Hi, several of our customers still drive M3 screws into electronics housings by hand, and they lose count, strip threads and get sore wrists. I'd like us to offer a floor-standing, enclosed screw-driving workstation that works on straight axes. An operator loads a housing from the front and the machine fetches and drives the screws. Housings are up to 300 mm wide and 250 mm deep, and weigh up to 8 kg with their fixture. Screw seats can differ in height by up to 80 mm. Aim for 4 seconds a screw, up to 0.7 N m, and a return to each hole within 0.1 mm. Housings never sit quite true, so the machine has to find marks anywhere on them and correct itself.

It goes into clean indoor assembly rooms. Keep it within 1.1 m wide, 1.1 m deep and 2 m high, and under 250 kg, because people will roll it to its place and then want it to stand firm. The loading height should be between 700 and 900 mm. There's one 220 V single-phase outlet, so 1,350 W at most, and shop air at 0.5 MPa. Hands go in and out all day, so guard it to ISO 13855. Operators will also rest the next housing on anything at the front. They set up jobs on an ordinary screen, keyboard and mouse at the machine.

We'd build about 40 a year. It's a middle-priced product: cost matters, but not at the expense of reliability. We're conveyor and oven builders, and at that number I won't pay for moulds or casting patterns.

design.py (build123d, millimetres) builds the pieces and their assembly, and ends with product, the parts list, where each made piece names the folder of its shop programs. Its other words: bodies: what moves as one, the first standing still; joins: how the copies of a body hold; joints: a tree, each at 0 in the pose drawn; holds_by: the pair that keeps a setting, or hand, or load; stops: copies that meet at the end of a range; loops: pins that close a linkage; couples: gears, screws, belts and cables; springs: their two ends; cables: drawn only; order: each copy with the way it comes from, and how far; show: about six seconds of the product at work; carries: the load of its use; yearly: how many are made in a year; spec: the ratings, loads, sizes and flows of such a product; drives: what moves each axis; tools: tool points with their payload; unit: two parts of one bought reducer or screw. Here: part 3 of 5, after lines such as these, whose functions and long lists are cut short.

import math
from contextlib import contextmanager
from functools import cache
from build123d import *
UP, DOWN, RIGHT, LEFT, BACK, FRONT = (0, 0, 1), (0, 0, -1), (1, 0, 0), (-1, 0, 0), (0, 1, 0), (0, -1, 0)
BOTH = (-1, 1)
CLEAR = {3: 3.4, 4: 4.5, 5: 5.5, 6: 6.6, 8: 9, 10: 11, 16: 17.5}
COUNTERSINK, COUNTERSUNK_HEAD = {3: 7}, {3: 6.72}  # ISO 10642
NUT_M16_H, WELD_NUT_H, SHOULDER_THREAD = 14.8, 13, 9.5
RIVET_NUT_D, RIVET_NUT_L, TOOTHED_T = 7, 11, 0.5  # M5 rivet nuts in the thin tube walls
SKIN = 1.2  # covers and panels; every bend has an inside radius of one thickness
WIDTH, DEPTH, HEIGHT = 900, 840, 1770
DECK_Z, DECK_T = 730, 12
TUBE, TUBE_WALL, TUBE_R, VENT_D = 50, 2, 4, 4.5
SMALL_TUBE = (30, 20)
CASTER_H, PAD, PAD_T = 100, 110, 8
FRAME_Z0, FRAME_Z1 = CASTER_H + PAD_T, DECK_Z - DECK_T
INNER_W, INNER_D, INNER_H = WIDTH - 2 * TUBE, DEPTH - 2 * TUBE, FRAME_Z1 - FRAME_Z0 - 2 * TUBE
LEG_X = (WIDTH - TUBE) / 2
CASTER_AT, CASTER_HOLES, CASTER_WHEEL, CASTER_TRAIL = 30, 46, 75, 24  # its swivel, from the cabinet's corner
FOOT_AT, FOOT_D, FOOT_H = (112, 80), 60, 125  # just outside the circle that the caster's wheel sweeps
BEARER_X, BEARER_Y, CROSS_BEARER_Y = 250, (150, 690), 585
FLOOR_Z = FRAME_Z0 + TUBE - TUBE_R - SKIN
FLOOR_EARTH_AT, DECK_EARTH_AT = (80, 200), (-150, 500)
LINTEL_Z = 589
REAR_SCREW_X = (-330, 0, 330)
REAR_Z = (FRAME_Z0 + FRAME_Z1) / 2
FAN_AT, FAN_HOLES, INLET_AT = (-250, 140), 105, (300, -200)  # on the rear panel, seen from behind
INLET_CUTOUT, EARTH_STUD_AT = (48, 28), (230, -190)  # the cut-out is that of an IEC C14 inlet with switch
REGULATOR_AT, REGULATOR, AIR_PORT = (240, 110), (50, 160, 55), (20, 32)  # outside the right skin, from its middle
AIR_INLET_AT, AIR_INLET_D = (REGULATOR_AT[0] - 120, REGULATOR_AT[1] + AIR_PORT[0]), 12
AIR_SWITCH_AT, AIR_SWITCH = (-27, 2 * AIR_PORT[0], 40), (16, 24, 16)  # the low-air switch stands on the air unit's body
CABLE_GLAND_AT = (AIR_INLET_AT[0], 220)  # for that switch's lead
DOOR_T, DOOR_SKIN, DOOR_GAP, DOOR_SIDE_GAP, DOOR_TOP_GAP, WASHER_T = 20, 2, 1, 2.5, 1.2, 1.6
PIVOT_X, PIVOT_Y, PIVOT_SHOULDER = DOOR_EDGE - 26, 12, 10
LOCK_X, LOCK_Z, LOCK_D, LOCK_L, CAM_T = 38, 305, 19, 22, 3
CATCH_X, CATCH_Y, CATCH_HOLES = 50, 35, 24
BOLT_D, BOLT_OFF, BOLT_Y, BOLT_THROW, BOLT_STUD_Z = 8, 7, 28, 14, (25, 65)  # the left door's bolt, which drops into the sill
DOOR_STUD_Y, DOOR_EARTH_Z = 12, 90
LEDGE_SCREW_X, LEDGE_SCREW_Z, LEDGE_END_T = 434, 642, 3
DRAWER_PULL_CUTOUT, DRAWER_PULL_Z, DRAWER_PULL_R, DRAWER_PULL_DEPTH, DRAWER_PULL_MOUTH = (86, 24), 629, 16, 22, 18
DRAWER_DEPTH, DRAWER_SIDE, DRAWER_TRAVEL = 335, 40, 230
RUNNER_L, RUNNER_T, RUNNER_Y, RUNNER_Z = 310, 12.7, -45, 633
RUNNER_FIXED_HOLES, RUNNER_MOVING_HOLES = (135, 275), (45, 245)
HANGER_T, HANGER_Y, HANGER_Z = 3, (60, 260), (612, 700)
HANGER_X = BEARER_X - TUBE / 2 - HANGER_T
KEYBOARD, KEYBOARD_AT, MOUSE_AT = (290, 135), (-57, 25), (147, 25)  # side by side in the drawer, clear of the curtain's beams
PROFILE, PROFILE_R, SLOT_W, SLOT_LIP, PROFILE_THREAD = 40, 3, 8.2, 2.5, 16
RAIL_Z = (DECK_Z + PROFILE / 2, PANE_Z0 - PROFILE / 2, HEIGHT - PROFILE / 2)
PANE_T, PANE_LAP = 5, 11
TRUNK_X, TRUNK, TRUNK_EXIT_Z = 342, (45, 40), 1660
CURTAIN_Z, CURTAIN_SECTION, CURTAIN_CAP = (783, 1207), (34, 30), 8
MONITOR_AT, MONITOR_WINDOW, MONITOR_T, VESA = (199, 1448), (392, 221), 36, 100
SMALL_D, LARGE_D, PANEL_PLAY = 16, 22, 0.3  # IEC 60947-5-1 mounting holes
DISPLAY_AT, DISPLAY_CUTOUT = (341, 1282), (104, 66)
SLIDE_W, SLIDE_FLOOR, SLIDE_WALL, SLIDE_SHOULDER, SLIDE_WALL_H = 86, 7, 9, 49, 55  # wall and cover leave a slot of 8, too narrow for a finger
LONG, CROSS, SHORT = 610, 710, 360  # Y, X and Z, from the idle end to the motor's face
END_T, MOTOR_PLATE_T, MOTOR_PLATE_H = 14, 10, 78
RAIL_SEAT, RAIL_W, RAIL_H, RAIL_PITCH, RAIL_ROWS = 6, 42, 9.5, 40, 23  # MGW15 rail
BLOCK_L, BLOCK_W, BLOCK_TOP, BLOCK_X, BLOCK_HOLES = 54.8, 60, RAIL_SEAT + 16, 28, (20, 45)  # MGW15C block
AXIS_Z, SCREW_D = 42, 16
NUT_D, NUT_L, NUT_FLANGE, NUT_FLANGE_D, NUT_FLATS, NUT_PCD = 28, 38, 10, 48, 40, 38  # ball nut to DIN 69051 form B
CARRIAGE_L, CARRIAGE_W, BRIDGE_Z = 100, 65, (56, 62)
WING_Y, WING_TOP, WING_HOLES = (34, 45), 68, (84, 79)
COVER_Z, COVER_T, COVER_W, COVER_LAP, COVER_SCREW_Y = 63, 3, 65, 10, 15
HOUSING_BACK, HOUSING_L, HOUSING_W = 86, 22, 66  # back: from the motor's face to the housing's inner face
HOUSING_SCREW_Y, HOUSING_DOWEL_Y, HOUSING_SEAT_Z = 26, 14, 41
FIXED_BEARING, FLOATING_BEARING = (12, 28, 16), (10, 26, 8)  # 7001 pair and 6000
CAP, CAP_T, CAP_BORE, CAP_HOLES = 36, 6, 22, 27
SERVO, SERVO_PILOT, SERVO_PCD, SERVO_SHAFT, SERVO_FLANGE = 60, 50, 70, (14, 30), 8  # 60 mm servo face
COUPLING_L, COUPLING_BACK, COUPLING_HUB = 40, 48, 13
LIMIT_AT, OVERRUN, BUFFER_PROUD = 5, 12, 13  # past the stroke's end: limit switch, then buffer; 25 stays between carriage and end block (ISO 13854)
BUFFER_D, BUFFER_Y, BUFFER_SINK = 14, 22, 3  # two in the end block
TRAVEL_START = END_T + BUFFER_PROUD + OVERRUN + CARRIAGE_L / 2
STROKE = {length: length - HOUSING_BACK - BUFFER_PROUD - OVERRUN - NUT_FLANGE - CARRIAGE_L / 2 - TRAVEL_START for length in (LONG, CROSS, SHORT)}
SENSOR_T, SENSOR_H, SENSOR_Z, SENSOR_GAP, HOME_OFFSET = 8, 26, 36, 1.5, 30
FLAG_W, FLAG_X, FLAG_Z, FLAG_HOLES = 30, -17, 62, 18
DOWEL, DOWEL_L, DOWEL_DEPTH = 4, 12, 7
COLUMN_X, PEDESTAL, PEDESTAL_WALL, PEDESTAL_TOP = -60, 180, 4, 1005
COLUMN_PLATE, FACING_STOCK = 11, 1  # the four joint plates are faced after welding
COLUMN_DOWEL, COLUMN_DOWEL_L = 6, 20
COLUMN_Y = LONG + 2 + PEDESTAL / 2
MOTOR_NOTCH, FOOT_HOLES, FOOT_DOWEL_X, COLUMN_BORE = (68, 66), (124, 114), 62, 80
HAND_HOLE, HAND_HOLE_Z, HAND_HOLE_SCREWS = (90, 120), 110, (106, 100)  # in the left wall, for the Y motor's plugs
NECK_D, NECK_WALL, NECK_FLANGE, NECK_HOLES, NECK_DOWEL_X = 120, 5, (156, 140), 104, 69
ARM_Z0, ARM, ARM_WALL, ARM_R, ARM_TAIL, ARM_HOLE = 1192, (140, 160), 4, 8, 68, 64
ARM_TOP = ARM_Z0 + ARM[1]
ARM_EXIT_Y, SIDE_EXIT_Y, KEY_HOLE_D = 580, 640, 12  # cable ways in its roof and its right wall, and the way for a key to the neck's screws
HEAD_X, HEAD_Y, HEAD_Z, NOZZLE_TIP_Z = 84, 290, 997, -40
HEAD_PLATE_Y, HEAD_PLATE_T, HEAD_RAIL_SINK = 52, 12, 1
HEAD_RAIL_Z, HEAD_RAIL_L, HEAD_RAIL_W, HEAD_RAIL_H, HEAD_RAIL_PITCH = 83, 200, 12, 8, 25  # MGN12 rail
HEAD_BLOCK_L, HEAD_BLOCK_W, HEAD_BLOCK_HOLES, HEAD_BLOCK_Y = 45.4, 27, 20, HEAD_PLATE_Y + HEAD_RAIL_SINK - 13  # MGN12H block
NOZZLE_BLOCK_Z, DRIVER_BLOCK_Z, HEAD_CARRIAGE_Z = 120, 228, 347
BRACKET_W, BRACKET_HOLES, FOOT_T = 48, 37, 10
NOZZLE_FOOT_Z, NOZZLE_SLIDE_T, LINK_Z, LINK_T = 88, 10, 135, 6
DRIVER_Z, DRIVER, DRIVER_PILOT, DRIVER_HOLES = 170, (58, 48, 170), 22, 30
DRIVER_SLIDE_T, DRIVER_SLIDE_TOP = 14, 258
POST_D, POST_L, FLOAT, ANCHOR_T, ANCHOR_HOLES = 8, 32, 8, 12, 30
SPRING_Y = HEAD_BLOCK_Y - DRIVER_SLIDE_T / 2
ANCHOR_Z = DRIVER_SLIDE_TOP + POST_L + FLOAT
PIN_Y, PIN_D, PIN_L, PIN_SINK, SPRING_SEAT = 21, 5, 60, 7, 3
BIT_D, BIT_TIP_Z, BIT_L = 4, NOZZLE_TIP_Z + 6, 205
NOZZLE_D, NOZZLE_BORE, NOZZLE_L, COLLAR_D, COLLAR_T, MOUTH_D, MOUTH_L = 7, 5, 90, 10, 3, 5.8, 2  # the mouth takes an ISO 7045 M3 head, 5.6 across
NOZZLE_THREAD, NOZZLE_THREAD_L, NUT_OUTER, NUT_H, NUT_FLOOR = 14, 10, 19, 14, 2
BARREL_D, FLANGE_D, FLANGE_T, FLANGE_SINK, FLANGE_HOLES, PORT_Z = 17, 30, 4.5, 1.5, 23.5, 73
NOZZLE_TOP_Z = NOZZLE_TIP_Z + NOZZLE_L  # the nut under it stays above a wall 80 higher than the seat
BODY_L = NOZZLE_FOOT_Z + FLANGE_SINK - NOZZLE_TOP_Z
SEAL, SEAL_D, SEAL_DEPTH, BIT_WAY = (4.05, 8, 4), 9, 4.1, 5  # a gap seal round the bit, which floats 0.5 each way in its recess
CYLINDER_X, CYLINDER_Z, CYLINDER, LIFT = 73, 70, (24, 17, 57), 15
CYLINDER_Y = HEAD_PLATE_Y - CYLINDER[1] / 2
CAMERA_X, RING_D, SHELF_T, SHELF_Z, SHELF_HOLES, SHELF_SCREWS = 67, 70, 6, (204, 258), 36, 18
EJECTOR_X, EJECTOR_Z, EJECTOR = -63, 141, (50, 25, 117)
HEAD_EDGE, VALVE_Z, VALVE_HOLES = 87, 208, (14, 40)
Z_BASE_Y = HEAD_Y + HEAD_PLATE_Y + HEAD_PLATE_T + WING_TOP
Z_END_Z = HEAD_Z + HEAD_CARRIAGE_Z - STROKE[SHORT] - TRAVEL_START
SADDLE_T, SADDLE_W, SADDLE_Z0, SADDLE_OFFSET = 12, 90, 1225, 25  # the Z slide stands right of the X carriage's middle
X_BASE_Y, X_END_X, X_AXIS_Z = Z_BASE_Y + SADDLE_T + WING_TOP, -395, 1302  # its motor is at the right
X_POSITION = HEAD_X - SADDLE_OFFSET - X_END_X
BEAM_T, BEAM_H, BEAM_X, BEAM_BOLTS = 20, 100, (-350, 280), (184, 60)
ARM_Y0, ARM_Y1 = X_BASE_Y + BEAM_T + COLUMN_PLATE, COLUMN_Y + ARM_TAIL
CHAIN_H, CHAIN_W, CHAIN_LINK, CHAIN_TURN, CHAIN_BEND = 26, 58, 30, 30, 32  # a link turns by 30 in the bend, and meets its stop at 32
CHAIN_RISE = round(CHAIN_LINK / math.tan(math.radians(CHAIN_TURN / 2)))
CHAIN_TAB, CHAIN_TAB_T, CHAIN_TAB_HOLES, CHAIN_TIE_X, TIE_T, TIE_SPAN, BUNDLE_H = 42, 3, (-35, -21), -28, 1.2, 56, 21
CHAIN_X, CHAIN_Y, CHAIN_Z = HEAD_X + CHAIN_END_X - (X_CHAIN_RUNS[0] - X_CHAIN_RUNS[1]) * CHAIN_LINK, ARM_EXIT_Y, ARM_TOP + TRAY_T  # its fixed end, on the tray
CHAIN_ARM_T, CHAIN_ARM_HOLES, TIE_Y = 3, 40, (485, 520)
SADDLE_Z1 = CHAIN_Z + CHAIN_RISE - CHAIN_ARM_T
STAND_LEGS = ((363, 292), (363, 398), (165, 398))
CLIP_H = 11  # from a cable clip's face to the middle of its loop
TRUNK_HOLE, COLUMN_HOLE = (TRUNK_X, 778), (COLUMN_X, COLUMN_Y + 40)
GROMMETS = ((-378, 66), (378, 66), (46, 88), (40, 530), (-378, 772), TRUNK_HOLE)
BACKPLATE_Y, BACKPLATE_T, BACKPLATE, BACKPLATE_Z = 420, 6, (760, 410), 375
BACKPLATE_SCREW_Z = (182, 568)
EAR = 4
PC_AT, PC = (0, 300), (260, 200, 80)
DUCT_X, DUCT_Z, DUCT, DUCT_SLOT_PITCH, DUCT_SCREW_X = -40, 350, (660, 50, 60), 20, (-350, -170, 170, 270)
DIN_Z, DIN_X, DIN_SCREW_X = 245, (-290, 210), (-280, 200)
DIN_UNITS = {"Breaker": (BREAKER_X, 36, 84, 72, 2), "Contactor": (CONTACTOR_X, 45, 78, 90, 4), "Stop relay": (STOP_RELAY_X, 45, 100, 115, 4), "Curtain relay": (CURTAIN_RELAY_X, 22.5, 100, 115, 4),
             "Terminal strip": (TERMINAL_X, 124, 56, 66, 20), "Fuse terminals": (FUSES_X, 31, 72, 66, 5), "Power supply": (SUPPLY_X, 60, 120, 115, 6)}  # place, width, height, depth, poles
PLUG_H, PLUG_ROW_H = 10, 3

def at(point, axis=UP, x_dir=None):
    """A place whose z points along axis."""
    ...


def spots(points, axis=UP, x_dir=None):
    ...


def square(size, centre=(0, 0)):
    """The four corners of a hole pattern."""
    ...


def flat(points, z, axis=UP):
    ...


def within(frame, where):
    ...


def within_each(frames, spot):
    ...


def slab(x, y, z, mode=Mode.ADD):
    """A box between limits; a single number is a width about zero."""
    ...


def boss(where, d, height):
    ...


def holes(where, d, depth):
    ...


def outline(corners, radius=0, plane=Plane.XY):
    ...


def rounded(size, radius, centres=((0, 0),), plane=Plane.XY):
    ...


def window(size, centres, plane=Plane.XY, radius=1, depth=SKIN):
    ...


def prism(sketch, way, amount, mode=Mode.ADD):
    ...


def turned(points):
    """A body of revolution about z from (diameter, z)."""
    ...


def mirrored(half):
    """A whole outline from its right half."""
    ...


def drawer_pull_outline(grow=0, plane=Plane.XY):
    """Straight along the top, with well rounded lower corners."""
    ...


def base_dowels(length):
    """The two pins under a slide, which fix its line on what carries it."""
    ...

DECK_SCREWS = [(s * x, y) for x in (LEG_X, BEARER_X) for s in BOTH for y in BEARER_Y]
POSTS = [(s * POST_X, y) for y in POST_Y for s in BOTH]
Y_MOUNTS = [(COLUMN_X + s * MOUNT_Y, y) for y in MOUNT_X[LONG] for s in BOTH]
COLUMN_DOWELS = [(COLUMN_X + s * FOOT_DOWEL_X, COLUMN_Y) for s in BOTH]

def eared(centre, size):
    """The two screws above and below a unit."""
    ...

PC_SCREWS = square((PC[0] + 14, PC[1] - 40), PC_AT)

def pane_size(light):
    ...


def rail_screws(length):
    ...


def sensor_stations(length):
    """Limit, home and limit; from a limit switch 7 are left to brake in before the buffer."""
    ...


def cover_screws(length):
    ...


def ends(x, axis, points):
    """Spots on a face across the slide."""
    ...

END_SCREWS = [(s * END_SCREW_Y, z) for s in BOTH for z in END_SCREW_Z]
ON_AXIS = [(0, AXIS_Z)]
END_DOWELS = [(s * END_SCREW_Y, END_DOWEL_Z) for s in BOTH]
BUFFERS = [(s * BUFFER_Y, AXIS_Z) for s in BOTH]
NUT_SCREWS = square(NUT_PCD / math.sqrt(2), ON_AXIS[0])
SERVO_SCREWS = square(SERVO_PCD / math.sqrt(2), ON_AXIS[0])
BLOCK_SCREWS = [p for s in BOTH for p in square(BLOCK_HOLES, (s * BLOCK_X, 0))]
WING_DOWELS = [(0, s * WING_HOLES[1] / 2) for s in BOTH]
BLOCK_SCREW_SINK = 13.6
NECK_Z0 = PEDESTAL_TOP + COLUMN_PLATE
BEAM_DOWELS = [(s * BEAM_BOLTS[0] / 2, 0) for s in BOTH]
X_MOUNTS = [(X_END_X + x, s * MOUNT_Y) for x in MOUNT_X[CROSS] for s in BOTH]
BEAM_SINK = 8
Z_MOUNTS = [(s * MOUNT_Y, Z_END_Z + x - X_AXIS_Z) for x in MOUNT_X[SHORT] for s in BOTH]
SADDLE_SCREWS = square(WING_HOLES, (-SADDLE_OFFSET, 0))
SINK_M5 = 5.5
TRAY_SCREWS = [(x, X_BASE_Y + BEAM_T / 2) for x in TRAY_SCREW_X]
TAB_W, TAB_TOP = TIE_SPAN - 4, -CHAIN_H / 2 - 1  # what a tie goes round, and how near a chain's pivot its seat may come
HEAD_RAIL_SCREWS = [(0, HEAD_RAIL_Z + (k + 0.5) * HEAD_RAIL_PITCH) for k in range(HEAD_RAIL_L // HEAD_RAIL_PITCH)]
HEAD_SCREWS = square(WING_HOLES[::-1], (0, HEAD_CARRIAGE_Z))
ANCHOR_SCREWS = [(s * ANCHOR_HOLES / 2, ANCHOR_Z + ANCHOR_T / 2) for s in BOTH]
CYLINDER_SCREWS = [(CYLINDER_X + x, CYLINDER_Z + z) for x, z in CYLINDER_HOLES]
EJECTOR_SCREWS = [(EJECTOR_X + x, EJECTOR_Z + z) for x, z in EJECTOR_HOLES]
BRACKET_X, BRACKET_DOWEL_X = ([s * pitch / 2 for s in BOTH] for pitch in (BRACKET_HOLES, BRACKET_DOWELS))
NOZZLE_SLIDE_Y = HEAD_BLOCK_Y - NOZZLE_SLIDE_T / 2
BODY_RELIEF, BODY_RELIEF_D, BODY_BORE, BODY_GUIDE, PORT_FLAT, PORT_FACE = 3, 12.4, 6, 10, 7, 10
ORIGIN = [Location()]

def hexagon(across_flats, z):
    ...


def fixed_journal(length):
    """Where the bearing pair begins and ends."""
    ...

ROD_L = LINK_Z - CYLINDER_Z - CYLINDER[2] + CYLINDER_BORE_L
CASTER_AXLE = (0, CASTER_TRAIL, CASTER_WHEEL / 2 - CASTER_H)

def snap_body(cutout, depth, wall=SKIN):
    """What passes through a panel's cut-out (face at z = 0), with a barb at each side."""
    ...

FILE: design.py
def make_drawer_pull():
    """A fingertip goes in at the mouth and up behind the lip."""
    w, h = DRAWER_PULL_CUTOUT
    with BuildPart() as pull:
        prism(drawer_pull_outline(-0.15), DOWN, DRAWER_PULL_DEPTH)
        prism(drawer_pull_outline(2), UP, 1.5)
        for s in BOTH:
            barb = [(s * (h / 2 - 0.15), -SKIN - 0.05), (s * (h / 2 + 0.5), -SKIN - 0.05), (s * (h / 2 - 0.15), -SKIN - 6)]
            prism(outline(barb, plane=Plane.YZ.offset(-w / 4)), RIGHT, w / 2)
        prism(drawer_pull_outline(-1.3, Plane.XY.offset(1.5)), DOWN, DRAWER_PULL_DEPTH, Mode.SUBTRACT)
        slab(w, (DRAWER_PULL_MOUTH + 1.3 - h / 2, h / 2), (0, 1.5))  # finger lip
    return pull.part


def make_lock_barrel():
    with BuildPart() as barrel:
        turned([(12.1, 3), (21, 3), (23, 0), (LOCK_D, 0), (LOCK_D, 2 - LOCK_L), (12.1, 2 - LOCK_L)])
        revolve(outline([(6.05, 0.2 - LOCK_L), (9, 0.2 - LOCK_L), (9, 2 - LOCK_L), (6.05, 2 - LOCK_L)], plane=Plane.YZ), Axis.Z, 180)  # the quarter-turn stop
    return barrel.part


def make_lock_plug():
    with BuildPart() as plug:
        turned([(0, 3), (12, 3), (12, -LOCK_L), (0, -LOCK_L)])
        revolve(outline([(5, -LOCK_L), (8.5, -LOCK_L), (8.5, 1.8 - LOCK_L), (5, 1.8 - LOCK_L)], plane=Plane.XZ), Axis.Z, 90)
        slab(5.9, 5.9, (-LOCK_L - 1.8, -LOCK_L))
        slab(1.5, 7, (-8, 3), Mode.SUBTRACT)
        holes([at((0, 0, -LOCK_L - 1.8), DOWN)], 4, 8)
    return plug.part


def make_lock_cam():
    with BuildPart() as cam:
        extrude(rounded((18, 60), 8, [(0, -21)]), amount=-CAM_T)
        slab(6, 6, (-CAM_T, 0), Mode.SUBTRACT)
    return cam.part


def make_door_catch():
    """Its magnet reaches over the door's lower flange to the skin."""
    with BuildPart() as catch:
        slab(CATCH_HOLES + 12, 20, (0, 3))
        slab(14, 20, (0, 18))
        slab(14, (DOOR_SKIN - CATCH_Y, 0), (7, 18))
        holes(flat([(s * CATCH_HOLES / 2, 0) for s in BOTH], 3), CLEAR[5], 3)
    return catch.part


BOLT_KNOB_Z = 35


def make_bolt_case():
    """On the left door's meeting flange (x = 0); z is the height above the door's lower edge."""
    low, high = BOLT_STUD_Z[0] - 13, BOLT_STUD_Z[1] + 13
    with BuildPart() as case:
        slab((-2, 0), (DOOR_STUD_Y - 7, BOLT_Y), (low, high))
        slab((-BOLT_OFF - 6, 0), (BOLT_Y - 6, BOLT_Y + 6), (low, high))
        holes(flat([(-BOLT_OFF, BOLT_Y)], high), BOLT_D + 0.2, high)
        slab((-BOLT_OFF - 2.1, -BOLT_OFF + 2.1), (BOLT_Y, BOLT_Y + 6), (BOLT_KNOB_Z - 2, BOLT_KNOB_Z + BOLT_THROW + 2), Mode.SUBTRACT)
        holes(spots([(0, DOOR_STUD_Y, z) for z in BOLT_STUD_Z], RIGHT), CLEAR[4], 2)
    return case.part


def make_door_bolt():
    with BuildPart() as bolt:
        with Locations((-BOLT_OFF, BOLT_Y, -10)):
            Cone(BOLT_D / 2 - 1.5, BOLT_D / 2, 3, align=(Align.CENTER, Align.CENTER, Align.MIN))
        boss(flat([(-BOLT_OFF, BOLT_Y)], -7), BOLT_D, 75)
        boss([at((-BOLT_OFF, BOLT_Y, BOLT_KNOB_Z), BACK)], 4, 10)
        boss([at((-BOLT_OFF, BOLT_Y + 10, BOLT_KNOB_Z), BACK)], 9, 8)
    return bolt.part


def make_runner():
    """The fixed member of a ball slide: along x, its back on z = 0."""
    with BuildPart() as runner:
        slab((0, RUNNER_L), 35, (0, 9))
        slab((5, RUNNER_L - 5), 28, (4, 7.5), Mode.SUBTRACT)
        slab((5, RUNNER_L - 5), 20, (4, 9), Mode.SUBTRACT)
        holes(flat([(x, 0) for x in RUNNER_FIXED_HOLES], 4), 4, 4)
    return runner.part


def make_runner_bar():
    end = RUNNER_L - 5
    with BuildPart() as bar:
        slab((0, end), 24, (9.1, RUNNER_T))
        slab((5 + DRAWER_TRAVEL, end), 19.8, (4.1, 9.1))
        slab((5 + DRAWER_TRAVEL, end), 27.9, (4.1, 7.4))
        holes(flat([(x, 0) for x in RUNNER_MOVING_HOLES], RUNNER_T), 4, RUNNER_T)
    return bar.part


def make_keyboard():
    with BuildPart() as keyboard:
        extrude(rounded(KEYBOARD, 6), amount=14)
        with BuildSketch(Plane.XY.offset(14)):
            with GridLocations(19, 20, 15, 6):
                Rectangle(16, 16)
        extrude(amount=5)
    return keyboard.part


def make_mouse():
    """Lies along x with its nose to the left."""
    levels = ((0, 0, 92, 52), (7, 0, 100, 60), (18, 3, 88, 54), (27, 8, 60, 38), (31, 11, 24, 16))
    with BuildPart() as mouse:
        for z, x, length, width in levels:
            with BuildSketch(Plane.XY.offset(z)):
                with Locations((x, 0)):
                    Ellipse(length / 2, width / 2)
        loft()
        boss([at((-24, -3, 19), BACK)], 18, 6)  # wheel
    return mouse.part


def make_grommet(d, wall, flange):
    with BuildPart() as grommet:
        turned([(d - 4, 2), (flange - 2, 2), (flange, 0), (d, 0), (d, -wall), (d + 1.5, -wall), (d - 1, -wall - 3), (d - 4, -wall - 3)])
    return grommet.part


def make_cable_clip():
    """Stuck to z = 0; the cables run along y."""
    with BuildPart() as clip:
        extrude(rounded((18, 18), 2), amount=2)
        extrude(rounded((18, 20), 3, [(0, CLIP_H)], Plane.XZ), amount=4, both=True)
        window((15, 17), [(0, CLIP_H)], Plane.XZ, radius=1.5, depth=4)
        slab((-1, 1), 8, (CLIP_H, 2 * CLIP_H), Mode.SUBTRACT)
    return clip.part


def make_cable_tie(height):
    """Round the bundle and what it lies on, whose underside is z = 0."""
    with BuildPart() as tie:
        extrude(rounded((TAB_W + 2 * TIE_T, height + 2 * TIE_T), 2, [(0, height / 2)], Plane.XZ), amount=2.4, both=True)
        window((TAB_W, height), [(0, height / 2)], Plane.XZ, radius=0.1, depth=3)
        slab((TIE_SPAN / 2 - 10, TIE_SPAN / 2 - 3), 7.5, (height, height + 6))
    return tie.part


def make_slot_strip(length):
    """Along z; y = 0 is the profile's face."""
    x = SLOT_W / 2
    with BuildPart() as strip:
        prism(outline(mirrored([(x - 1, 0), (x - 1, -4.5), (x + 0.4, -SLOT_LIP - 0.05), (x - 0.1, -SLOT_LIP - 0.05), (x - 0.1, 0), (6.5, 0), (5.5, 0.8)])), UP, length)
    return strip.part


def make_pane_gasket(light):
    """U-section strip round the pane's edge, which fills the slot."""
    w, h = pane_size(light)
    with BuildPart() as gasket:
        slab(w + 3.8, h + 3.8, SLOT_W)
        slab(w, h, PANE_T, Mode.SUBTRACT)
        slab(w - 2 * PANE_LAP, h - 2 * PANE_LAP, SLOT_W, Mode.SUBTRACT)
    return gasket.part


def make_trunking():
    """Upright; its back is y = 0 and z the height above the deck."""
    w, d = TRUNK
    with BuildPart() as trunk:
        slab(w, (-d, 0), (4, HEIGHT - DECK_Z - 8))
        slab(w - 4, (2 - d, -2), (0, HEIGHT), Mode.SUBTRACT)
        holes(spots([(0, 0, z - DECK_Z) for z in RAIL_Z[1:]], BACK), CLEAR[5], 2)
        holes(spots([(0, -d, z - DECK_Z) for z in RAIL_Z[1:]], FRONT), 12, 2)
        window((30, 80), [(0, TRUNK_EXIT_Z - DECK_Z)], Plane.XZ.offset(d), radius=8, depth=2)
    return trunk.part


CURTAIN_L = CURTAIN_Z[1] - CURTAIN_Z[0]


def make_curtain_bar():
    with BuildPart() as bar:
        extrude(rounded(CURTAIN_SECTION, 4), amount=CURTAIN_L / 2 - CURTAIN_CAP, both=True)
        slab((CURTAIN_SECTION[0] / 2 - 1, CURTAIN_SECTION[0]), 14, CURTAIN_L, Mode.SUBTRACT)  # the beams' window
    return bar.part


def make_curtain_cap():
    with BuildPart() as cap:
        extrude(rounded(CURTAIN_SECTION, 4), amount=-CURTAIN_CAP)
        holes(flat([(s * 8, 0) for s in BOTH], 0), 3, 7)
    return cap.part


def panel_barrel(d):
    """Threaded barrel and contact block behind a panel."""
    turned([(0, 0), (d, 0), (d, -14), (d - 2, -14), (d - 2, -36), (0, -36)])


def make_push_button(d):
    with BuildPart() as button:
        panel_barrel(d)
        turned([(0, 0), (d + 6, 0), (d + 6, 4), (d + 4, 6), (d, 6), (d, 5), (d - 1, 5), (d - 1, 8), (d - 4, 9), (0, 9)])
    return button.part


def make_lamp():
    with BuildPart() as lamp:
        panel_barrel(LARGE_D)
        turned([(0, 0), (29, 0), (29, 4), (26, 5), (25, 11), (18, 14), (0, 15)])
    return lamp.part


def make_stop_button():
    with BuildPart() as stop:
        panel_barrel(LARGE_D)
        turned([(0, 0), (29, 0), (29, 10), (20, 11), (20, 17), (40, 19), (40, 27), (32, 31), (0, 33)])
    return stop.part


def make_selector():
    with BuildPart() as selector:
        panel_barrel(LARGE_D)
        turned([(0, 0), (28, 0), (28, 6), (22, 8), (0, 8)])
        extrude(rounded((6, 22), 2, plane=Plane.XY.offset(8)), amount=12)
    return selector.part


def make_display():
    with BuildPart() as display:
        snap_body(DISPLAY_CUTOUT, 50)
        extrude(rounded(tuple(v + 6 for v in DISPLAY_CUTOUT), 3), amount=8)
        window((DISPLAY_CUTOUT[0] - 3, DISPLAY_CUTOUT[1] - 3), [(0, 0)], Plane.XY.offset(-7), depth=6)
    return display.part


def make_display_face():
    with BuildPart() as face:
        extrude(rounded((80, 50), 2, [(0, -10)], Plane.XY.offset(8)), amount=6)
    return face.part


MONITOR_SOCKET_X = 100


def make_monitor():
    """Its bezel lies behind the panel (z = 0); VESA 100 on the back."""
    w, h = MONITOR_WINDOW
    with BuildPart() as monitor:
        extrude(rounded((w + 14, h + 14), 3), amount=-14)
        extrude(rounded((w - 120, h - 50), 10), amount=-MONITOR_T)
        slab(w - 8, h - 8, (-2, 0), Mode.SUBTRACT)
        holes(flat(square(VESA), -MONITOR_T, DOWN), 4, 9)
        slab((MONITOR_SOCKET_X - 24, MONITOR_SOCKET_X + 24), 14, (-MONITOR_T - PLUG_ROW_H, -MONITOR_T))  # video and 24 V sockets
    return monitor.part


def make_screen():
    with BuildPart() as screen:
        slab(MONITOR_WINDOW[0] - 8, MONITOR_WINDOW[1] - 8, (-2, 0))
    return screen.part


# ---------------------------------------------------------------- bought electrics and air


def make_eared_unit(size, plugs=(), fins=0, rows=()):
    """A case on the backplate (z = 0) with a screw ear above and below, keyed plugs on its face and ends, and cooling slots in its side."""
    w, h, d = size
    with BuildPart() as unit:
        extrude(rounded((w, h), 2), amount=d)
        extrude(rounded((min(w, 40), h + 28), 3), amount=EAR)
        holes(flat(eared((0, 0), size), EAR), CLEAR[4], EAR)
        for x, y in plugs:
            slab((x - 7, x + 7), (y - 9, y + 9), (d, d + PLUG_H))
        for s in rows:
            slab(w - 18, (s * h / 2, s * (h / 2 + PLUG_ROW_H)), (12, 42))
        for k in range(fins):
            slab((w / 2 - 8, w / 2), h, (12 + 8 * k, 17 + 8 * k), Mode.SUBTRACT)
    return unit.part


DRIVE_PLUGS = {"motor": (-10, -5), "encoder": (10, 25), "bus": (10, 55)}
MOTION_BUS = (-85, 35)


def make_pc():
    w, h, d = PC
    with BuildPart() as pc:
        extrude(rounded((w, h), 4), amount=d)
        extrude(rounded((w + 28, h - 20), 3), amount=EAR)
        with BuildSketch(Plane.XY.offset(d)):
            with GridLocations(12, 0, 20, 1):
                Rectangle(7, h)
        extrude(amount=-12, mode=Mode.SUBTRACT)
        slab(w - 6, (h / 2, h / 2 + PLUG_ROW_H), (40, 60))  # sockets
        holes(flat([(x - PC_AT[0], z - PC_AT[1]) for x, z in PC_SCREWS], EAR), CLEAR[4], EAR)
    return pc.part


def make_regulator():
    """Shut-off valve, filter bowl, regulator knob, gauge and low-air switch on a bracket."""
    (w, h, d), (y, z) = REGULATOR, AIR_PORT
    with BuildPart() as unit:
        extrude(rounded((30, h + 28), 3), amount=EAR)
        slab(w + 20, (0, 2 * y), (EAR, d))
        boss([at((0, 0, z), FRONT)], 40, h / 2 - 5)
        boss([at((0, 2 * y, z), BACK)], 32, 34)
        boss(flat([(0, y)], d), 40, 16)
        with Locations(AIR_SWITCH_AT):
            Box(*AIR_SWITCH, align=(Align.CENTER, Align.MIN, Align.CENTER))
        boss([at((s * (w / 2 + 10), y, z), (s, 0, 0)) for s in BOTH], 14, PLUG_ROW_H)  # push-in fittings: 8 from the shop's line, 6 to the head
        holes(flat(eared((0, 0), REGULATOR), EAR), CLEAR[4], EAR)
    return unit.part


DIN_H = 7.5  # top-hat rail 35 x 7.5 to EN 60715

def make_din_rail():
    with BuildPart() as rail:
        prism(outline(mirrored([(13.5, 0), (13.5, DIN_H - 1), (17.5, DIN_H - 1), (17.5, DIN_H), (12.5, DIN_H), (12.5, 1)]), plane=Plane.YZ.offset(DIN_X[0])), RIGHT, DIN_X[1] - DIN_X[0])
        holes(flat([(x, 0) for x in DIN_SCREW_X], 1), CLEAR[4], 1)
    return rail.part


def make_din_unit(name):
    """Clips on the rail; a row of terminals above and below."""
    _, w, h, d, poles = DIN_UNITS[name]
    with BuildPart() as unit:
        slab(w, h, (DIN_H, 0.7 * d))
        slab(w, h / 2, (DIN_H, d))
        for s in BOTH:
            prism(outline([(s * 17.55, DIN_H), (s * 19, DIN_H), (s * 19, 3), (s * 17.8, 3), (s * 16.9, DIN_H - 1.05), (s * 17.55, DIN_H - 1.05)], plane=Plane.YZ.offset(-w / 2)), RIGHT, w)
        holes(flat([((k + 0.5) * w / poles - w / 2, s * 0.38 * h) for k in range(poles) for s in BOTH], 0.7 * d), 5, 4)
    return unit.part


def make_duct():
    length, w, d = DUCT
    with BuildPart() as duct:
        slab(length, w, (0, d))
        slab(length, w - 4, (2, d), Mode.SUBTRACT)
        with BuildSketch(Plane.XY.offset(8)):
            with GridLocations(DUCT_SLOT_PITCH, 0, length // DUCT_SLOT_PITCH, 1):
                Rectangle(12, w)
        extrude(amount=d - 12, mode=Mode.SUBTRACT)
        holes(flat([(x - DUCT_X, 0) for x in DUCT_SCREW_X], 2), CLEAR[4], 2)
    return duct.part


def make_fan():
    with BuildPart() as fan:
        extrude(rounded((120, 120), 6), amount=25)
        holes(flat([(0, 0)], 25), 114, 25)
        boss(ORIGIN, 42, 25)
        with PolarLocations(0, 4, 45):
            Box(60, 4, 3, align=(Align.MIN, Align.CENTER, Align.MIN))
        with Locations((0, 0, 14)):
            with PolarLocations(37, 7):
                Box(36, 24, 1.5, rotation=(35, 0, 0))
        holes(flat(square(FAN_HOLES), 25), CLEAR[4], 25)
    return fan.part


def make_mains_inlet():
    with BuildPart() as inlet:
        snap_body(INLET_CUTOUT, 30)
        extrude(rounded(tuple(v + 5 for v in INLET_CUTOUT), 2), amount=2)
        window((24, 17), [(9, 0)], radius=3, depth=16)  # IEC 60320 C14
        slab((-20, -9), 18, (2, 4))
    return inlet.part


def make_gland():
    """The air tube or a lead runs through it unbroken."""
    with BuildPart() as gland:
        extrude(hexagon(15, 0), amount=3.5)
        turned([(0, -8), (AIR_INLET_D, -8), (AIR_INLET_D, 5.5), (16.7, 5.5), (16.7, 17), (12, 22), (0, 22)])
        holes(flat([(0, 0)], 22), 6.2, 30)
    return gland.part


def make_earth_lug():
    with BuildPart() as lug:
        boss(ORIGIN, 10, 1)
        slab(5, (3, 14), (0, 1))
        slab(5, (8, 14), (0, 5))
        holes(flat([(0, 0)], 1), 4.3, 1)
    return lug.part


# ---------------------------------------------------------------- fitting: each call places copies and notes the step that puts them there
#
# Screws on the slides and the head, the fan's nuts and the doors' pivot screws go in with medium thread locker.
# A ball nut's screws stay loose until its slide is built: they are nipped up with the carriage at the bearing housing, then tightened, before the cover goes on.

places, bodies, joins, order = {}, {"frame": []}, [], []
bench = [order]


def place(piece, where, body="frame"):
    names = []
    for spot in where if isinstance(where, list) else [where]:
        places.setdefault(piece, []).append(spot)
        names.append(f"{piece}-{len(places[piece])}")
    bodies.setdefault(body, []).extend(names)
    return names


def step(names, way=None, travel=60, **how):
    bench[-1].append({"put": list(names), **({"from": [round(v, 4) for v in way], "travel": travel} if way else {}), **how})
    return names


def fit(piece, where, way=None, travel=60, body="frame", **how):
    return step(place(piece, where, body), way, travel, **how)


def along(spot, way=UP):
    """A direction of the spot's own, in the machine's frame."""
    return tuple((spot * Pos(*way)).position - spot.position)


def insert(piece, where, body="frame", travel=50, way=UP):
    """Copies that each come in along their own axis."""
    names, ways = place(piece, where, body), {}
    for name, spot in zip(names, where):
        ways.setdefault(tuple(round(v, 4) + 0 for v in along(spot, way)), []).append(name)
    for direction, some in ways.items():
        step(some, direction, travel)
    return names


def from_inside(piece, where, clear, out=(0, -DEPTH - 100, 0)):
    """Copies that are brought in through the cabinet's openings, then along their own axis."""
    names = place(piece, where)
    for name, spot in zip(names, where):
        step([name], path=[[round(clear * v, 4) for v in along(spot)], *([out] if isinstance(out, tuple) else out)])
    return names


def cap_screws(d, length, where, body="frame"):
    return insert(f"Cap screw M{d}x{length}", where, body, length + 25)


def button_screws(d, length, where, body="frame"):
    return insert(f"Button screw M{d}x{length}", where, body, length + 10)


def join(kind, names, *others):
    joins.extend([name, other, kind] for name in names for other in others)


def fit_dowels(frame, mouths, axis, into, body="frame", size=(DOWEL, DOWEL_L), way=UP):
    """A round pin and a diamond pin, each pressed in by half its length; axis is the way that they stand out."""
    (d, length), line = size, tuple(Vector(mouths[1]) - Vector(mouths[0]))
    for piece, mouth in zip(("Dowel", "Diamond pin"), mouths):
        join("press", insert(f"{piece} {d}x{length}", [frame * at(mouth, axis, line) * Pos(0, 0, -length / 2)], body, way=way), *into)


@contextmanager
def built_aside(name, way=None, travel=100, **how):
    bench.append([])
    yield
    bench[-2].append({"group": name, "steps": bench[-1]})
    bench.pop()
    step([f"@{name}"], way, travel, **how)


def facing(x, y, z):
    """Upright, with its z toward the operator."""
    return at((x, y, z), FRONT)


def panel_parts(piece, where, d):
    names = insert(piece, where)
    insert(f"Panel nut M{d}", within_each(where, at((0, 0, -SKIN), DOWN)))
    return names


def fit_earth_lug(spot, body="frame"):
    """On a toothed washer that bites through the coat; gives the lug's upper face."""
    insert("Toothed washer", [spot], body)
    insert("Earth lug", [spot * Pos(0, 0, TOOTHED_T)], body)
    return spot * Pos(0, 0, TOOTHED_T + 1)


def fit_studs(where, sheet, body="frame"):
    join("press", insert("Clinch stud", where, body, way=DOWN), *sheet)


# Cabinet: MIG-welded from tube, the skins stitched in, drilled from jigs for deck, doors, ledge, backplate and rear panel, then powder coated.
low, high, sill_top = FRAME_Z0 + TUBE / 2, FRAME_Z1 - TUBE / 2, FRAME_Z0 + TUBE
LEDGE_SPOTS = spots([(s * LEDGE_SCREW_X, 0, LEDGE_SCREW_Z) for s in BOTH], FRONT)
REAR_SPOTS = spots([(x, DEPTH, z) for z in (low, high) for x in REAR_SCREW_X], BACK)
PIVOT_SPOTS = [at((s * PIVOT_X, PIVOT_Y, z), way) for s in BOTH for z, way in ((sill_top, UP), (LINTEL_Z, DOWN))]
CATCH_SPOTS = flat([(s * CATCH_X + k * CATCH_HOLES / 2, CATCH_Y) for s in BOTH for k in BOTH], sill_top)
BACKPLATE_SPOTS = spots([(s * BEARER_X, BACKPLATE_Y, z) for z in BACKPLATE_SCREW_Z for s in BOTH], FRONT)
SKINS = [at((s * (WIDTH / 2 - TUBE_R - SKIN), DEPTH / 2, REAR_Z), (s, 0, 0), (0, s, 0)) for s in BOTH]
casters = []
with built_aside("cabinet"):
    near, far = TUBE / 2, DEPTH - TUBE / 2
    sill = fit("Sill", at((-INNER_W / 2, near, low), RIGHT))
    legs = fit("Leg", spots([(s * LEG_X, near, FRAME_Z0) for s in BOTH]), FRONT)
    join("weld", sill, *legs)
    side_tubes = fit("Side tube", spots([(s * LEG_X, TUBE, low) for s in BOTH], BACK, LEFT), BACK)
    legs += fit("Leg", spots([(s * LEG_X, far, FRAME_Z0) for s in BOTH]), BACK)
    cross = fit("Cross tube", spots([(-INNER_W / 2, far, low), (-INNER_W / 2, far, high)], RIGHT), BACK) + fit("Cross tube", at((-INNER_W / 2, near, high), RIGHT), FRONT)
    join("weld", cross[:2], *legs[2:])
    lintel = fit("Lintel", at((-INNER_W / 2, SMALL_TUBE[0] / 2, LINTEL_Z + SMALL_TUBE[1] / 2), RIGHT), FRONT)
    join("weld", cross[2:] + lintel, *legs[:2])
    floor = fit("Floor", Pos(0, 0, FLOOR_Z), DOWN, 100)
    join("weld", floor, *sill, cross[0], *side_tubes)
    uprights = fit("Upright", spots([(s * BEARER_X, BACKPLATE_Y + SMALL_TUBE[1] / 2, FLOOR_Z + SKIN) for s in BOTH]), UP, 600)
    bearers = fit("Deck bearer", spots([(s * x, TUBE, high) for x in (LEG_X, BEARER_X) for s in BOTH], BACK, LEFT), UP)
    join("weld", bearers[2:], *cross[1:])
    join("weld", fit("Cross bearer", at((TUBE / 2 - BEARER_X, CROSS_BEARER_Y, high), RIGHT), UP), *bearers[2:])
    skins = fit("Side skin", SKINS[0], LEFT)
    with built_aside("right skin", RIGHT):
        skins += fit("Air side skin", SKINS[1])
        fit_studs(within(SKINS[1], flat(eared(REGULATOR_AT, REGULATOR), 0)), skins[1:])
    for k, s in enumerate(BOTH):
        join("weld", [side_tubes[k], bearers[k]], legs[k], legs[k + 2])
        join("weld", [uprights[k]], bearers[k + 2], *floor)
        join("weld", [skins[k]], legs[k], legs[k + 2], side_tubes[k], bearers[k])
        join("weld", fit("Runner hanger", at((HANGER_X if s > 0 else -HANGER_X - HANGER_T, 0, HANGER_Z[0]), RIGHT), (-s, 0, 0)), bearers[k + 2])
    corners = [(sx, sy) for sy in BOTH for sx in BOTH]
    feet = [Pos(sx * (WIDTH / 2 - FOOT_AT[0]), DEPTH / 2 + sy * (DEPTH / 2 - FOOT_AT[1]), 0) for sx, sy in corners]
    for leg, foot_at, (sx, sy) in zip(legs, feet, corners):
        pad = fit("Corner pad", at((sx * WIDTH / 2, (sy + 1) * DEPTH / 2, CASTER_H + (sx != sy) * PAD_T), (0, 0, sx * sy), (-sx, 0, 0)), DOWN)
        join("weld", pad, leg, side_tubes[sx > 0], (sill + cross)[sy > 0])
        join("weld", fit("Weld nut M16", foot_at * Pos(0, 0, CASTER_H - WELD_NUT_H), DOWN), *pad)
    for tubes, where in ((legs[:2], LEDGE_SPOTS), (cross[:1], REAR_SPOTS[:3]), (cross[1:2], REAR_SPOTS[3:]), (sill, PIVOT_SPOTS[::2] + CATCH_SPOTS), (lintel, PIVOT_SPOTS[1::2]), (uprights, BACKPLATE_SPOTS)):
        for k, nut in enumerate(insert("Rivet nut", where)):
            join("crimp", [nut], tubes[k % len(tubes)])
    button_screws(4, 8, flat([FLOOR_EARTH_AT], FLOOR_Z, DOWN))
    floor_earth = fit_earth_lug(Pos(*FLOOR_EARTH_AT, FLOOR_Z + SKIN))
    insert("Nut M4", [floor_earth])
    for k, (foot_at, (sx, sy)) in enumerate(zip(feet, corners), 1):
        caster = Pos(sx * (WIDTH / 2 - CASTER_AT), DEPTH / 2 + sy * (DEPTH / 2 - CASTER_AT), CASTER_H) * Rot(0, 0, 90 + 90 * sy)
        casters.append(caster)
        step(place("Caster plate", caster) + place("Caster fork", caster, f"caster {k}") + place("Caster wheel", caster * at(CASTER_AXLE, RIGHT), f"wheel {k}"), DOWN)
        cap_screws(6, 10, within(caster, flat(square(CASTER_HOLES), -3, DOWN)))
        with built_aside(f"foot {k}", DOWN):  # it screws down 25 with the weld nut's thread full, and is locked from below
            fit("Levelling foot", foot_at)
            fit("Nut M16", foot_at * Pos(0, 0, CASTER_H - WELD_NUT_H - NUT_M16_H), UP)

# Air unit, where its bowl, gauge and shut-off valve are reached from outside
air_unit = SKINS[1] * Pos(*REGULATOR_AT, SKIN)
fit("Air unit", air_unit, RIGHT)
insert("Nut M4", within(air_unit, flat(eared((0, 0), REGULATOR), EAR)))
fit("Air inlet", SKINS[1] * Pos(*AIR_INLET_AT, SKIN), RIGHT)
fit("Cable gland", SKINS[1] * Pos(*CABLE_GLAND_AT, SKIN), RIGHT)
fit("Gland nut", within(SKINS[1], flat([AIR_INLET_AT, CABLE_GLAND_AT], 0, DOWN)), path=[[-120, 0, 0], [0, DEPTH, 0]])

# Deck with its four posts
with built_aside("deck", UP):
    deck = fit("Deck", Pos(0, 0, DECK_Z))
    posts = fit("Post", flat(POSTS, DECK_Z), UP)
    cap_screws(8, 25, flat(POSTS, FRAME_Z1, DOWN))
    join("snap", fit("Grommet", flat(GROMMETS, DECK_Z), UP) + fit("Column grommet", Pos(*COLUMN_HOLE, DECK_Z), UP), *deck)
    deck_earth = fit_earth_lug(at((*DECK_EARTH_AT, FRAME_Z1), DOWN))
    button_screws(4, 8, [deck_earth])
    fit("Stand leg", flat(STAND_LEGS, DECK_Z), UP)
    cap_screws(6, 25, flat(STAND_LEGS, FRAME_Z1, DOWN))
for spot in flat(DECK_SCREWS, FRAME_Z1 - TUBE_WALL, DOWN):
    from_inside("Cap screw M8x12", [spot], 150, [(-spot.position.X, 0, 0), (0, -DEPTH, 0)])

slides = {}


def fit_slide(axis, frame, length, position, fixed, moving):
    """One ball-screw module; position is where its carriage stands."""
    size, turning, braked = {LONG: "Long", CROSS: "Cross", SHORT: "Short"}[length], f"{axis} screw", length == SHORT
    up, ahead, behind = along(frame), along(frame, RIGHT), along(frame, LEFT)
    carriage_at, housing_x = frame * Pos(position, 0, 0), length - HOUSING_BACK
    journal = fixed_journal(length)

    def on_axis(x):
        return frame * at((x, 0, AXIS_Z), RIGHT)

    body = fit(f"{size} slide body", frame, body=fixed)
    fit_dowels(frame, [(x, y, 0) for x, y in base_dowels(length)], DOWN, body, fixed, way=DOWN)
    fit(f"{size} guide rail", frame * Pos(0, 0, RAIL_SEAT), up, body=fixed)
    cap_screws(4, 10, within(frame, flat(rail_screws(length), RAIL_SEAT + RAIL_H - 4.5)), fixed)
    for s in (1, -1):
        fit("Guide block", carriage_at * Pos(s * BLOCK_X, 0, RAIL_SEAT), behind, position + CARRIAGE_L, moving)
    fit_dowels(frame, [(housing_x + HOUSING_L / 2, s * HOUSING_DOWEL_Y, SLIDE_FLOOR) for s in BOTH], UP, body, fixed)
    for x, way in ((END_T, LEFT), (length - MOTOR_PLATE_T, RIGHT)):
        fit_dowels(frame, [(x, y, z) for y, z in END_DOWELS], way, body, fixed)
    with built_aside(f"{axis} screw set", up):
        screw = place(f"{size} ball screw", on_axis(0), turning)
        nut = place("Short ball nut" if braked else "Long ball nut", on_axis(position + CARRIAGE_L / 2), moving)
        step(screw + nut)
        carriage = fit("Carriage", carriage_at, behind, position + CARRIAGE_L, moving)
        cap_screws(5, 20, within(carriage_at, ends(CARRIAGE_L / 2 + NUT_FLANGE, RIGHT, NUT_SCREWS)), moving)
        with built_aside(f"{axis} housing", ahead, 80):
            housing = fit("Bearing housing", frame * Pos(housing_x, 0, 0), body=fixed)
            join("glue", fit("Buffer ring", on_axis(housing_x - BUFFER_PROUD), behind, body=fixed), *housing)
        step(place("Fixed bearing inner ring", on_axis(journal[0]), turning) + place("Fixed bearing outer ring", on_axis(journal[0]), fixed), ahead)
        fit("Bearing cap", on_axis(journal[1]), ahead, body=fixed)
        cap_screws(3, 12, within(frame, ends(journal[1] + CAP_T, RIGHT, square(CAP_HOLES, ON_AXIS[0]))), fixed)
        fit("Locknut", on_axis(journal[1]), ahead, body=turning)
        inner, outer = (place(f"Floating bearing {ring} ring", on_axis(END_T - FLOATING_BEARING[2]), on) for ring, on in (("inner", turning), ("outer", fixed)))
        step(inner + outer, behind)
        join("press", inner, *screw)  # the journal is ground to k5
    cap_screws(4, 30, within(carriage_at, flat(BLOCK_SCREWS, BRIDGE_Z[1] - BLOCK_SCREW_SINK)), moving)
    cap_screws(5, 40, within(frame, flat([(housing_x + HOUSING_L / 2, s * HOUSING_SCREW_Y) for s in BOTH], HOUSING_SEAT_Z)), fixed)
    with built_aside(f"{axis} end block", behind):
        end = fit("End block", frame, body=fixed)
        join("glue", insert("Buffer", within(frame, ends(END_T - BUFFER_SINK, RIGHT, BUFFERS)), fixed), *end)
    cap_screws(4, 20, within(frame, ends(4.5, LEFT, END_SCREWS)), fixed)
    coupling = fit("Coupling", on_axis(length - COUPLING_BACK), ahead, body=turning)
    fit("Motor plate", frame * Pos(length, 0, 0), ahead, body=fixed)
    cap_screws(4, 16, within(frame, ends(length - 4, RIGHT, END_SCREWS)), fixed)
    motor, motor_at = "Braked servo 200 W" if braked else "Servo 400 W", on_axis(length) * Rot(0, 0, 0 if axis == "y" else 180)  # X and Z have their sockets to the rear
    servo = step(place(motor, motor_at, fixed) + place(f"{motor} rotor", motor_at, turning), ahead)
    join("clamp", coupling, *screw, servo[1])
    cap_screws(5, 16, within(frame, ends(length + SERVO_FLANGE, RIGHT, SERVO_SCREWS)), fixed)
    fit(f"{size} slide cover", frame * Pos(0, 0, COVER_Z), up, body=fixed)
    insert("Countersunk screw M3x8", within(frame, flat(cover_screws(length), COVER_Z + COVER_T - (COUNTERSINK[3] - COUNTERSUNK_HEAD[3]) / 2)), fixed, 18)
    sensors = within(frame, spots([(x, -SLIDE_W / 2, SENSOR_Z) for x in sensor_stations(length)], FRONT))
    insert("Proximity switch", sensors, fixed)
    button_screws(3, 16, within_each(sensors, Pos(0, 0, SENSOR_T)), fixed)
    if axis != "y":
        fit_dowels(carriage_at, [(x, y, WING_TOP) for x, y in WING_DOWELS], UP, carriage, moving)
    flag_at = carriage_at * Pos(FLAG_X, 0, 0)
    fit("Sensor flag", flag_at, along(frame, FRONT), body=moving)
    button_screws(3, 6, within(flag_at, spots([(s * FLAG_HOLES / 2, -WING_Y[1] - SKIN, FLAG_Z) for s in BOTH], FRONT)), moving)
    slides[axis] = dict(frame=frame, carriage=carriage_at, screw=screw[0], nut=nut[0], servo=servo, motor=motor_at, fixed=fixed, moving=moving, length=length)


# Y slide
with built_aside("y slide", UP):
    fit_slide("y", at((COLUMN_X, 0, DECK_Z), UP, BACK), LONG, TRAVEL_START, "frame", "table")
from_inside("Cap screw M5x20", flat(Y_MOUNTS, FRAME_Z1, DOWN), 80)

# Column: two MIG weldments, dowelled and bolted together; their joint faces are milled after welding and kept free of powder
column, column_dowel = Pos(COLUMN_X, COLUMN_Y, 0), (COLUMN_DOWEL, COLUMN_DOWEL_L)
fit_dowels(Pos(), [(x, y, DECK_Z) for x, y in COLUMN_DOWELS], UP, deck, size=column_dowel)
with built_aside("pedestal", UP, 120):
    foot = fit("Pedestal foot", column * Pos(0, 0, DECK_Z))
    walls = fit("Pedestal shell", column * Pos(0, 0, DECK_Z + COLUMN_PLATE), UP)
    walls += fit("Pedestal back", column * facing(0, PEDESTAL / 2 - PEDESTAL_WALL, DECK_Z + COLUMN_PLATE), BACK)
    top = fit("Pedestal top", column * Pos(0, 0, PEDESTAL_TOP - COLUMN_PLATE), UP)
    join("weld", walls, *foot, *top)
    join("weld", walls[:1], walls[1])
hand_hole = at((COLUMN_X - PEDESTAL / 2, COLUMN_Y, DECK_Z + COLUMN_PLATE + HAND_HOLE_Z), LEFT)
fit("Hand hole cover", hand_hole, LEFT)
button_screws(4, 6, within(hand_hole, flat(square(HAND_HOLE_SCREWS), SKIN)))
from_inside("Cap screw M10x25", within(column, flat(square(FOOT_HOLES), FRAME_Z1, DOWN)), 85)
fit_dowels(column, [(s * NECK_DOWEL_X, 0, PEDESTAL_TOP) for s in BOTH], UP, top, size=column_dowel)
with built_aside("column head", UP):
    flange = fit("Neck flange", column * Pos(0, 0, PEDESTAL_TOP))
    neck = fit("Neck", column * Pos(0, 0, NECK_Z0), UP)
    arm = fit("Column arm", at((COLUMN_X, ARM_Y0, ARM_Z0 + ARM[1] / 2), BACK, LEFT), UP)
    join("weld", neck, *flange, *arm)
    join("weld", fit("Arm cap", at((COLUMN_X, ARM_Y1, ARM_Z0 + ARM[1] / 2), BACK, LEFT), BACK) + fit("Arm flange", facing(COLUMN_X, ARM_Y0, X_AXIS_Z), FRONT), *arm)
for spot in within(column, flat(square(NECK_HOLES), NECK_Z0)):
    fit("Cap screw M8x20", spot, path=[[0, 0, 30], [math.copysign(100, spot.position.X - COLUMN_X), 0, 0]])

# X slide on its beam
beam_at = facing(0, X_BASE_Y, X_AXIS_Z)
with built_aside("x slide", FRONT):
    fit_slide("x", at((X_END_X, X_BASE_Y, X_AXIS_Z), FRONT), CROSS, X_POSITION, "frame", "saddle")
    beam = fit("Beam", beam_at, BACK)
    cap_screws(5, 20, within(beam_at, flat(X_MOUNTS, BEAM_SINK - BEAM_T, DOWN)))
    fit_dowels(beam_at, [(COLUMN_X + x, y, -BEAM_T) for x, y in BEAM_DOWELS], DOWN, beam, size=column_dowel)
cap_screws(8, 30, within(beam_at, flat(square(BEAM_BOLTS, (COLUMN_X, 0)), -BEAM_T - COLUMN_PLATE, DOWN)))
join("glue", insert("Cable clip", spots([(x, X_BASE_Y + BEAM_T, X_AXIS_Z) for x in (130, 270)], BACK, UP)), *beam)

# Z slide on the saddle
saddle_at = facing(HEAD_X, Z_BASE_Y, X_AXIS_Z)
fit("Saddle", saddle_at, FRONT, body="saddle")
cap_screws(5, 16, within(saddle_at, flat(SADDLE_SCREWS, -SINK_M5)), "saddle")
with built_aside("z slide", FRONT):
    fit_slide("z", at((HEAD_X, Z_BASE_Y, Z_END_Z), FRONT, UP), SHORT, TRAVEL_START + STROKE[SHORT], "saddle", "head")
cap_screws(5, 16, within(saddle_at, flat(Z_MOUNTS, SINK_M5 - SADDLE_T, DOWN)), "saddle")

# Head
head = Pos(HEAD_X, HEAD_Y, HEAD_Z)
plate_at, blocks_at = head * facing(0, HEAD_PLATE_Y, 0), head * facing(0, HEAD_BLOCK_Y, 0)
rail_at = plate_at * at((0, 0, -HEAD_RAIL_SINK), UP, BACK)
with built_aside("head", FRONT):
    fit("Head plate", plate_at, body="head")
    fit("Head rail", rail_at, FRONT, body="head")
    cap_screws(3, 10, within(plate_at, flat(HEAD_RAIL_SCREWS, HEAD_RAIL_H - HEAD_RAIL_SINK - 4.5)), "head")
    with built_aside("driver carrier", UP, 150):
        fit("Head block", rail_at * Pos(DRIVER_BLOCK_Z, 0, 0), body="driver")
        fit("Driver slide", blocks_at, FRONT, body="driver")
        cap_screws(3, 10, within(blocks_at, flat(square(HEAD_BLOCK_HOLES, (0, DRIVER_BLOCK_Z)), 7)), "driver")
        with built_aside("driver foot", DOWN):
            driver_foot = fit("Driver foot", head * Pos(0, 0, DRIVER_Z - FOOT_T), body="driver")
            fit_dowels(head, [(x, SPRING_Y, DRIVER_Z) for x in BRACKET_DOWEL_X], UP, driver_foot, "driver")
        cap_screws(4, 16, within(head, flat([(x, SPRING_Y) for x in BRACKET_X], DRIVER_Z - FOOT_T + 4, DOWN)), "driver")
        spring_post = fit("Spring post", head * Pos(0, SPRING_Y, DRIVER_SLIDE_TOP), UP, body="driver")
    float_spring = fit("Float spring", head * Pos(0, SPRING_Y, DRIVER_SLIDE_TOP), UP, body="driver")
    anchor = fit("Spring anchor", head * Pos(0, 0, ANCHOR_Z), UP, 130, "head")
    cap_screws(4, 30, within(plate_at, flat(ANCHOR_SCREWS, HEAD_PLATE_Y - HEAD_BLOCK_Y + DRIVER_SLIDE_T - 4)), "head")
    float_bolt = fit("Float bolt", head * Pos(0, SPRING_Y, DRIVER_SLIDE_TOP + POST_L), UP, body="driver")
    driver = step(place("Screwdriver", head * Pos(0, 0, DRIVER_Z), "driver") + place("Screwdriver chuck", head * Pos(0, 0, DRIVER_Z), "spindle"), UP, 260)
    cap_screws(4, 12, within(head, flat(square(DRIVER_HOLES), DRIVER_Z - FOOT_T + 4, DOWN)), "driver")
    join("snap", fit("Bit", head * Pos(0, 0, BIT_TIP_Z), DOWN, 120, "spindle"), driver[1])
    with built_aside("nozzle carrier", DOWN, 170):
        fit("Head block", rail_at * Pos(NOZZLE_BLOCK_Z, 0, 0), body="nozzle")
        fit("Nozzle slide", blocks_at, FRONT, body="nozzle")
        cap_screws(3, 8, within(blocks_at, flat(square(HEAD_BLOCK_HOLES, (0, NOZZLE_BLOCK_Z)), 5)), "nozzle")
        fit("Lift link", head * Pos(0, 0, LINK_Z), UP, body="nozzle")
        button_screws(4, 16, within(head, flat([(x, NOZZLE_SLIDE_Y) for x in BRACKET_X], LINK_Z + LINK_T)), "nozzle")
        with built_aside("nozzle foot", DOWN):
            nozzle_foot = fit("Nozzle foot", head * Pos(0, 0, NOZZLE_FOOT_Z), body="nozzle")
            fit_dowels(head, [(x, NOZZLE_SLIDE_Y, NOZZLE_FOOT_Z + FOOT_T) for x in BRACKET_DOWEL_X], UP, nozzle_foot, "nozzle")
        cap_screws(4, 16, within(head, flat([(x, NOZZLE_SLIDE_Y) for x in BRACKET_X], NOZZLE_FOOT_Z + 4, DOWN)), "nozzle")
        join("press", fit("Guide pin", head * Pos(0, PIN_Y, NOZZLE_FOOT_Z + FOOT_T - PIN_SINK), UP, 80, "nozzle"), *nozzle_foot)
        nozzle_spring = fit("Nozzle spring", head * Pos(0, PIN_Y, NOZZLE_FOOT_Z + FOOT_T), UP, 80, "nozzle")
        with built_aside("nozzle body", DOWN):
            fit("Nozzle body", head * Pos(0, 0, NOZZLE_TOP_Z), body="nozzle")
            fit("Bit seal", head * Pos(0, 0, NOZZLE_TOP_Z + BODY_L - SEAL_DEPTH), UP, body="nozzle")
        cap_screws(3, 10, within(head, flat([(0, s * FLANGE_HOLES / 2) for s in BOTH], NOZZLE_TOP_Z + BODY_L - FLANGE_T, DOWN)), "nozzle")
        fit("Vacuum fitting", head * at((-PORT_FLAT, 0, PORT_Z), LEFT), LEFT, body="nozzle")
        fit("Nozzle", head * Pos(0, 0, NOZZLE_TIP_Z), DOWN, body="nozzle")
        fit("Nozzle nut", head * Pos(0, 0, NOZZLE_TOP_Z - COLLAR_T - NUT_FLOOR), DOWN, 110, "nozzle")
    cylinder = step(place("Lift cylinder", head * Pos(CYLINDER_X, CYLINDER_Y, CYLINDER_Z), "head") + place("Lift cylinder rod", head * Pos(CYLINDER_X, CYLINDER_Y, LINK_Z - ROD_L), "nozzle"), FRONT, 90)
    cap_screws(3, 25, within(plate_at, flat(CYLINDER_SCREWS, CYLINDER[1])), "head")
    cap_screws(3, 12, within(head, flat([(CYLINDER_X, CYLINDER_Y)], LINK_Z + LINK_T)), "nozzle")
    for unit, z, way in zip(("Ring light", "Camera"), SHELF_Z, (DOWN, UP)):
        shelf_at, above = head * Pos(CAMERA_X, 0, z), way == UP
        with built_aside(unit.lower(), RIGHT):
            fit("Camera shelf", shelf_at, body="head")
            fit(unit, shelf_at * Pos(0, 0, above * SHELF_T), way, body="head")
            cap_screws(3, 10, within(shelf_at, flat(square(SHELF_HOLES), (not above) * SHELF_T, DOWN if above else UP)), "head")
        cap_screws(3, 20, within(shelf_at, spots([(s * SHELF_SCREWS / 2, HEAD_PLATE_Y + HEAD_PLATE_T, SHELF_T / 2) for s in BOTH], BACK)), "head")
    ejector_at = head * Pos(EJECTOR_X, HEAD_PLATE_Y, EJECTOR_Z)
    step(place("Ejector", ejector_at, "head") + place("Ejector plug", ejector_at * Pos(0, -EJECTOR[1] - 11, 72), "head") + place("Ejector filter", ejector_at * facing(0, -EJECTOR[1], 20), "head"), FRONT, 90)
    cap_screws(4, 35, within(plate_at, flat(EJECTOR_SCREWS, EJECTOR[1])), "head")
    valve_at = head * at((HEAD_EDGE, HEAD_PLATE_Y + HEAD_PLATE_T / 2, VALVE_Z), RIGHT)
    fit("Lift valve", valve_at, RIGHT, body="head")
    cap_screws(3, 25, within(valve_at, flat([(0, z) for z in VALVE_HOLES], 18)), "head")
cap_screws(5, 16, within(plate_at, flat(HEAD_SCREWS, -SINK_M5)), "head")

# Drag chains: X from the tray to the chain arm, Z from the chain arm's upright to the head; the leads are tied at every end
chains = {}


def fit_chain_end(piece, where, body, nuts):
    """With nuts it is screwed to the chain arm, otherwise into a thread."""
    bracket = fit(piece, where, along(where, BACK), 20, body)
    button_screws(4, 12 if nuts else 10, within(where, spots([(x, CHAIN_TAB_T - CHAIN_H / 2, 0) for x in CHAIN_TAB_HOLES], BACK)), body)
    if nuts:
        insert("Stop nut M4", within(where, spots([(x, -CHAIN_H / 2 - CHAIN_ARM_T, 0) for x in CHAIN_TAB_HOLES], FRONT)), body, 20)
    join("tie", fit("Bracket tie", where * at((CHAIN_TIE_X, TIE_T - CHAIN_H / 2, 0), BACK, UP), body=body, in_place="tied"), *bracket)


def lay_chain(axis, start, runs, fixed, moving, tab_inside=False):
    """start is the fixed end's pivot: the chain leaves along its x and bends toward its y."""
    bends = [0] * runs[0] + [CHAIN_TURN] * (180 // CHAIN_TURN) + [0] * (runs[1] - 1)
    links, pivot, end = [], start, start * Pos((runs[0] - runs[1]) * CHAIN_LINK, CHAIN_RISE)
    fit_chain_end("Chain fixed end", start * Rot(180 * tab_inside, 0, 0), fixed, fixed == "saddle")
    fit_chain_end("Chain moving end", end, moving, moving == "saddle")
    for k, bend in enumerate(bends, 1):
        links.append(pivot * Rot(0, 0, bend))
        fit("Chain link", links[-1], body=f"{axis} link {k}", in_place="opened")  # the chain comes linked and is laid in whole
        pivot = links[-1] * Pos(CHAIN_LINK, 0)
    chains[axis] = dict(links=links, bends=bends, end=end, fixed=fixed, moving=moving)


join("snap", fit("Arm grommet", Pos(COLUMN_X, ARM_EXIT_Y, ARM_TOP), UP) + fit("Arm wall grommet", at((COLUMN_X + ARM[0] / 2, SIDE_EXIT_Y, X_AXIS_Z), RIGHT), RIGHT), *arm)
fit("Chain tray", Pos(0, 0, ARM_TOP), UP)

button_screws(4, 10, flat(TRAY_SCREWS, CHAIN_Z))
chain_arm = fit("Chain arm", Pos(HEAD_X, 0, SADDLE_Z1), BACK, 200, "saddle")
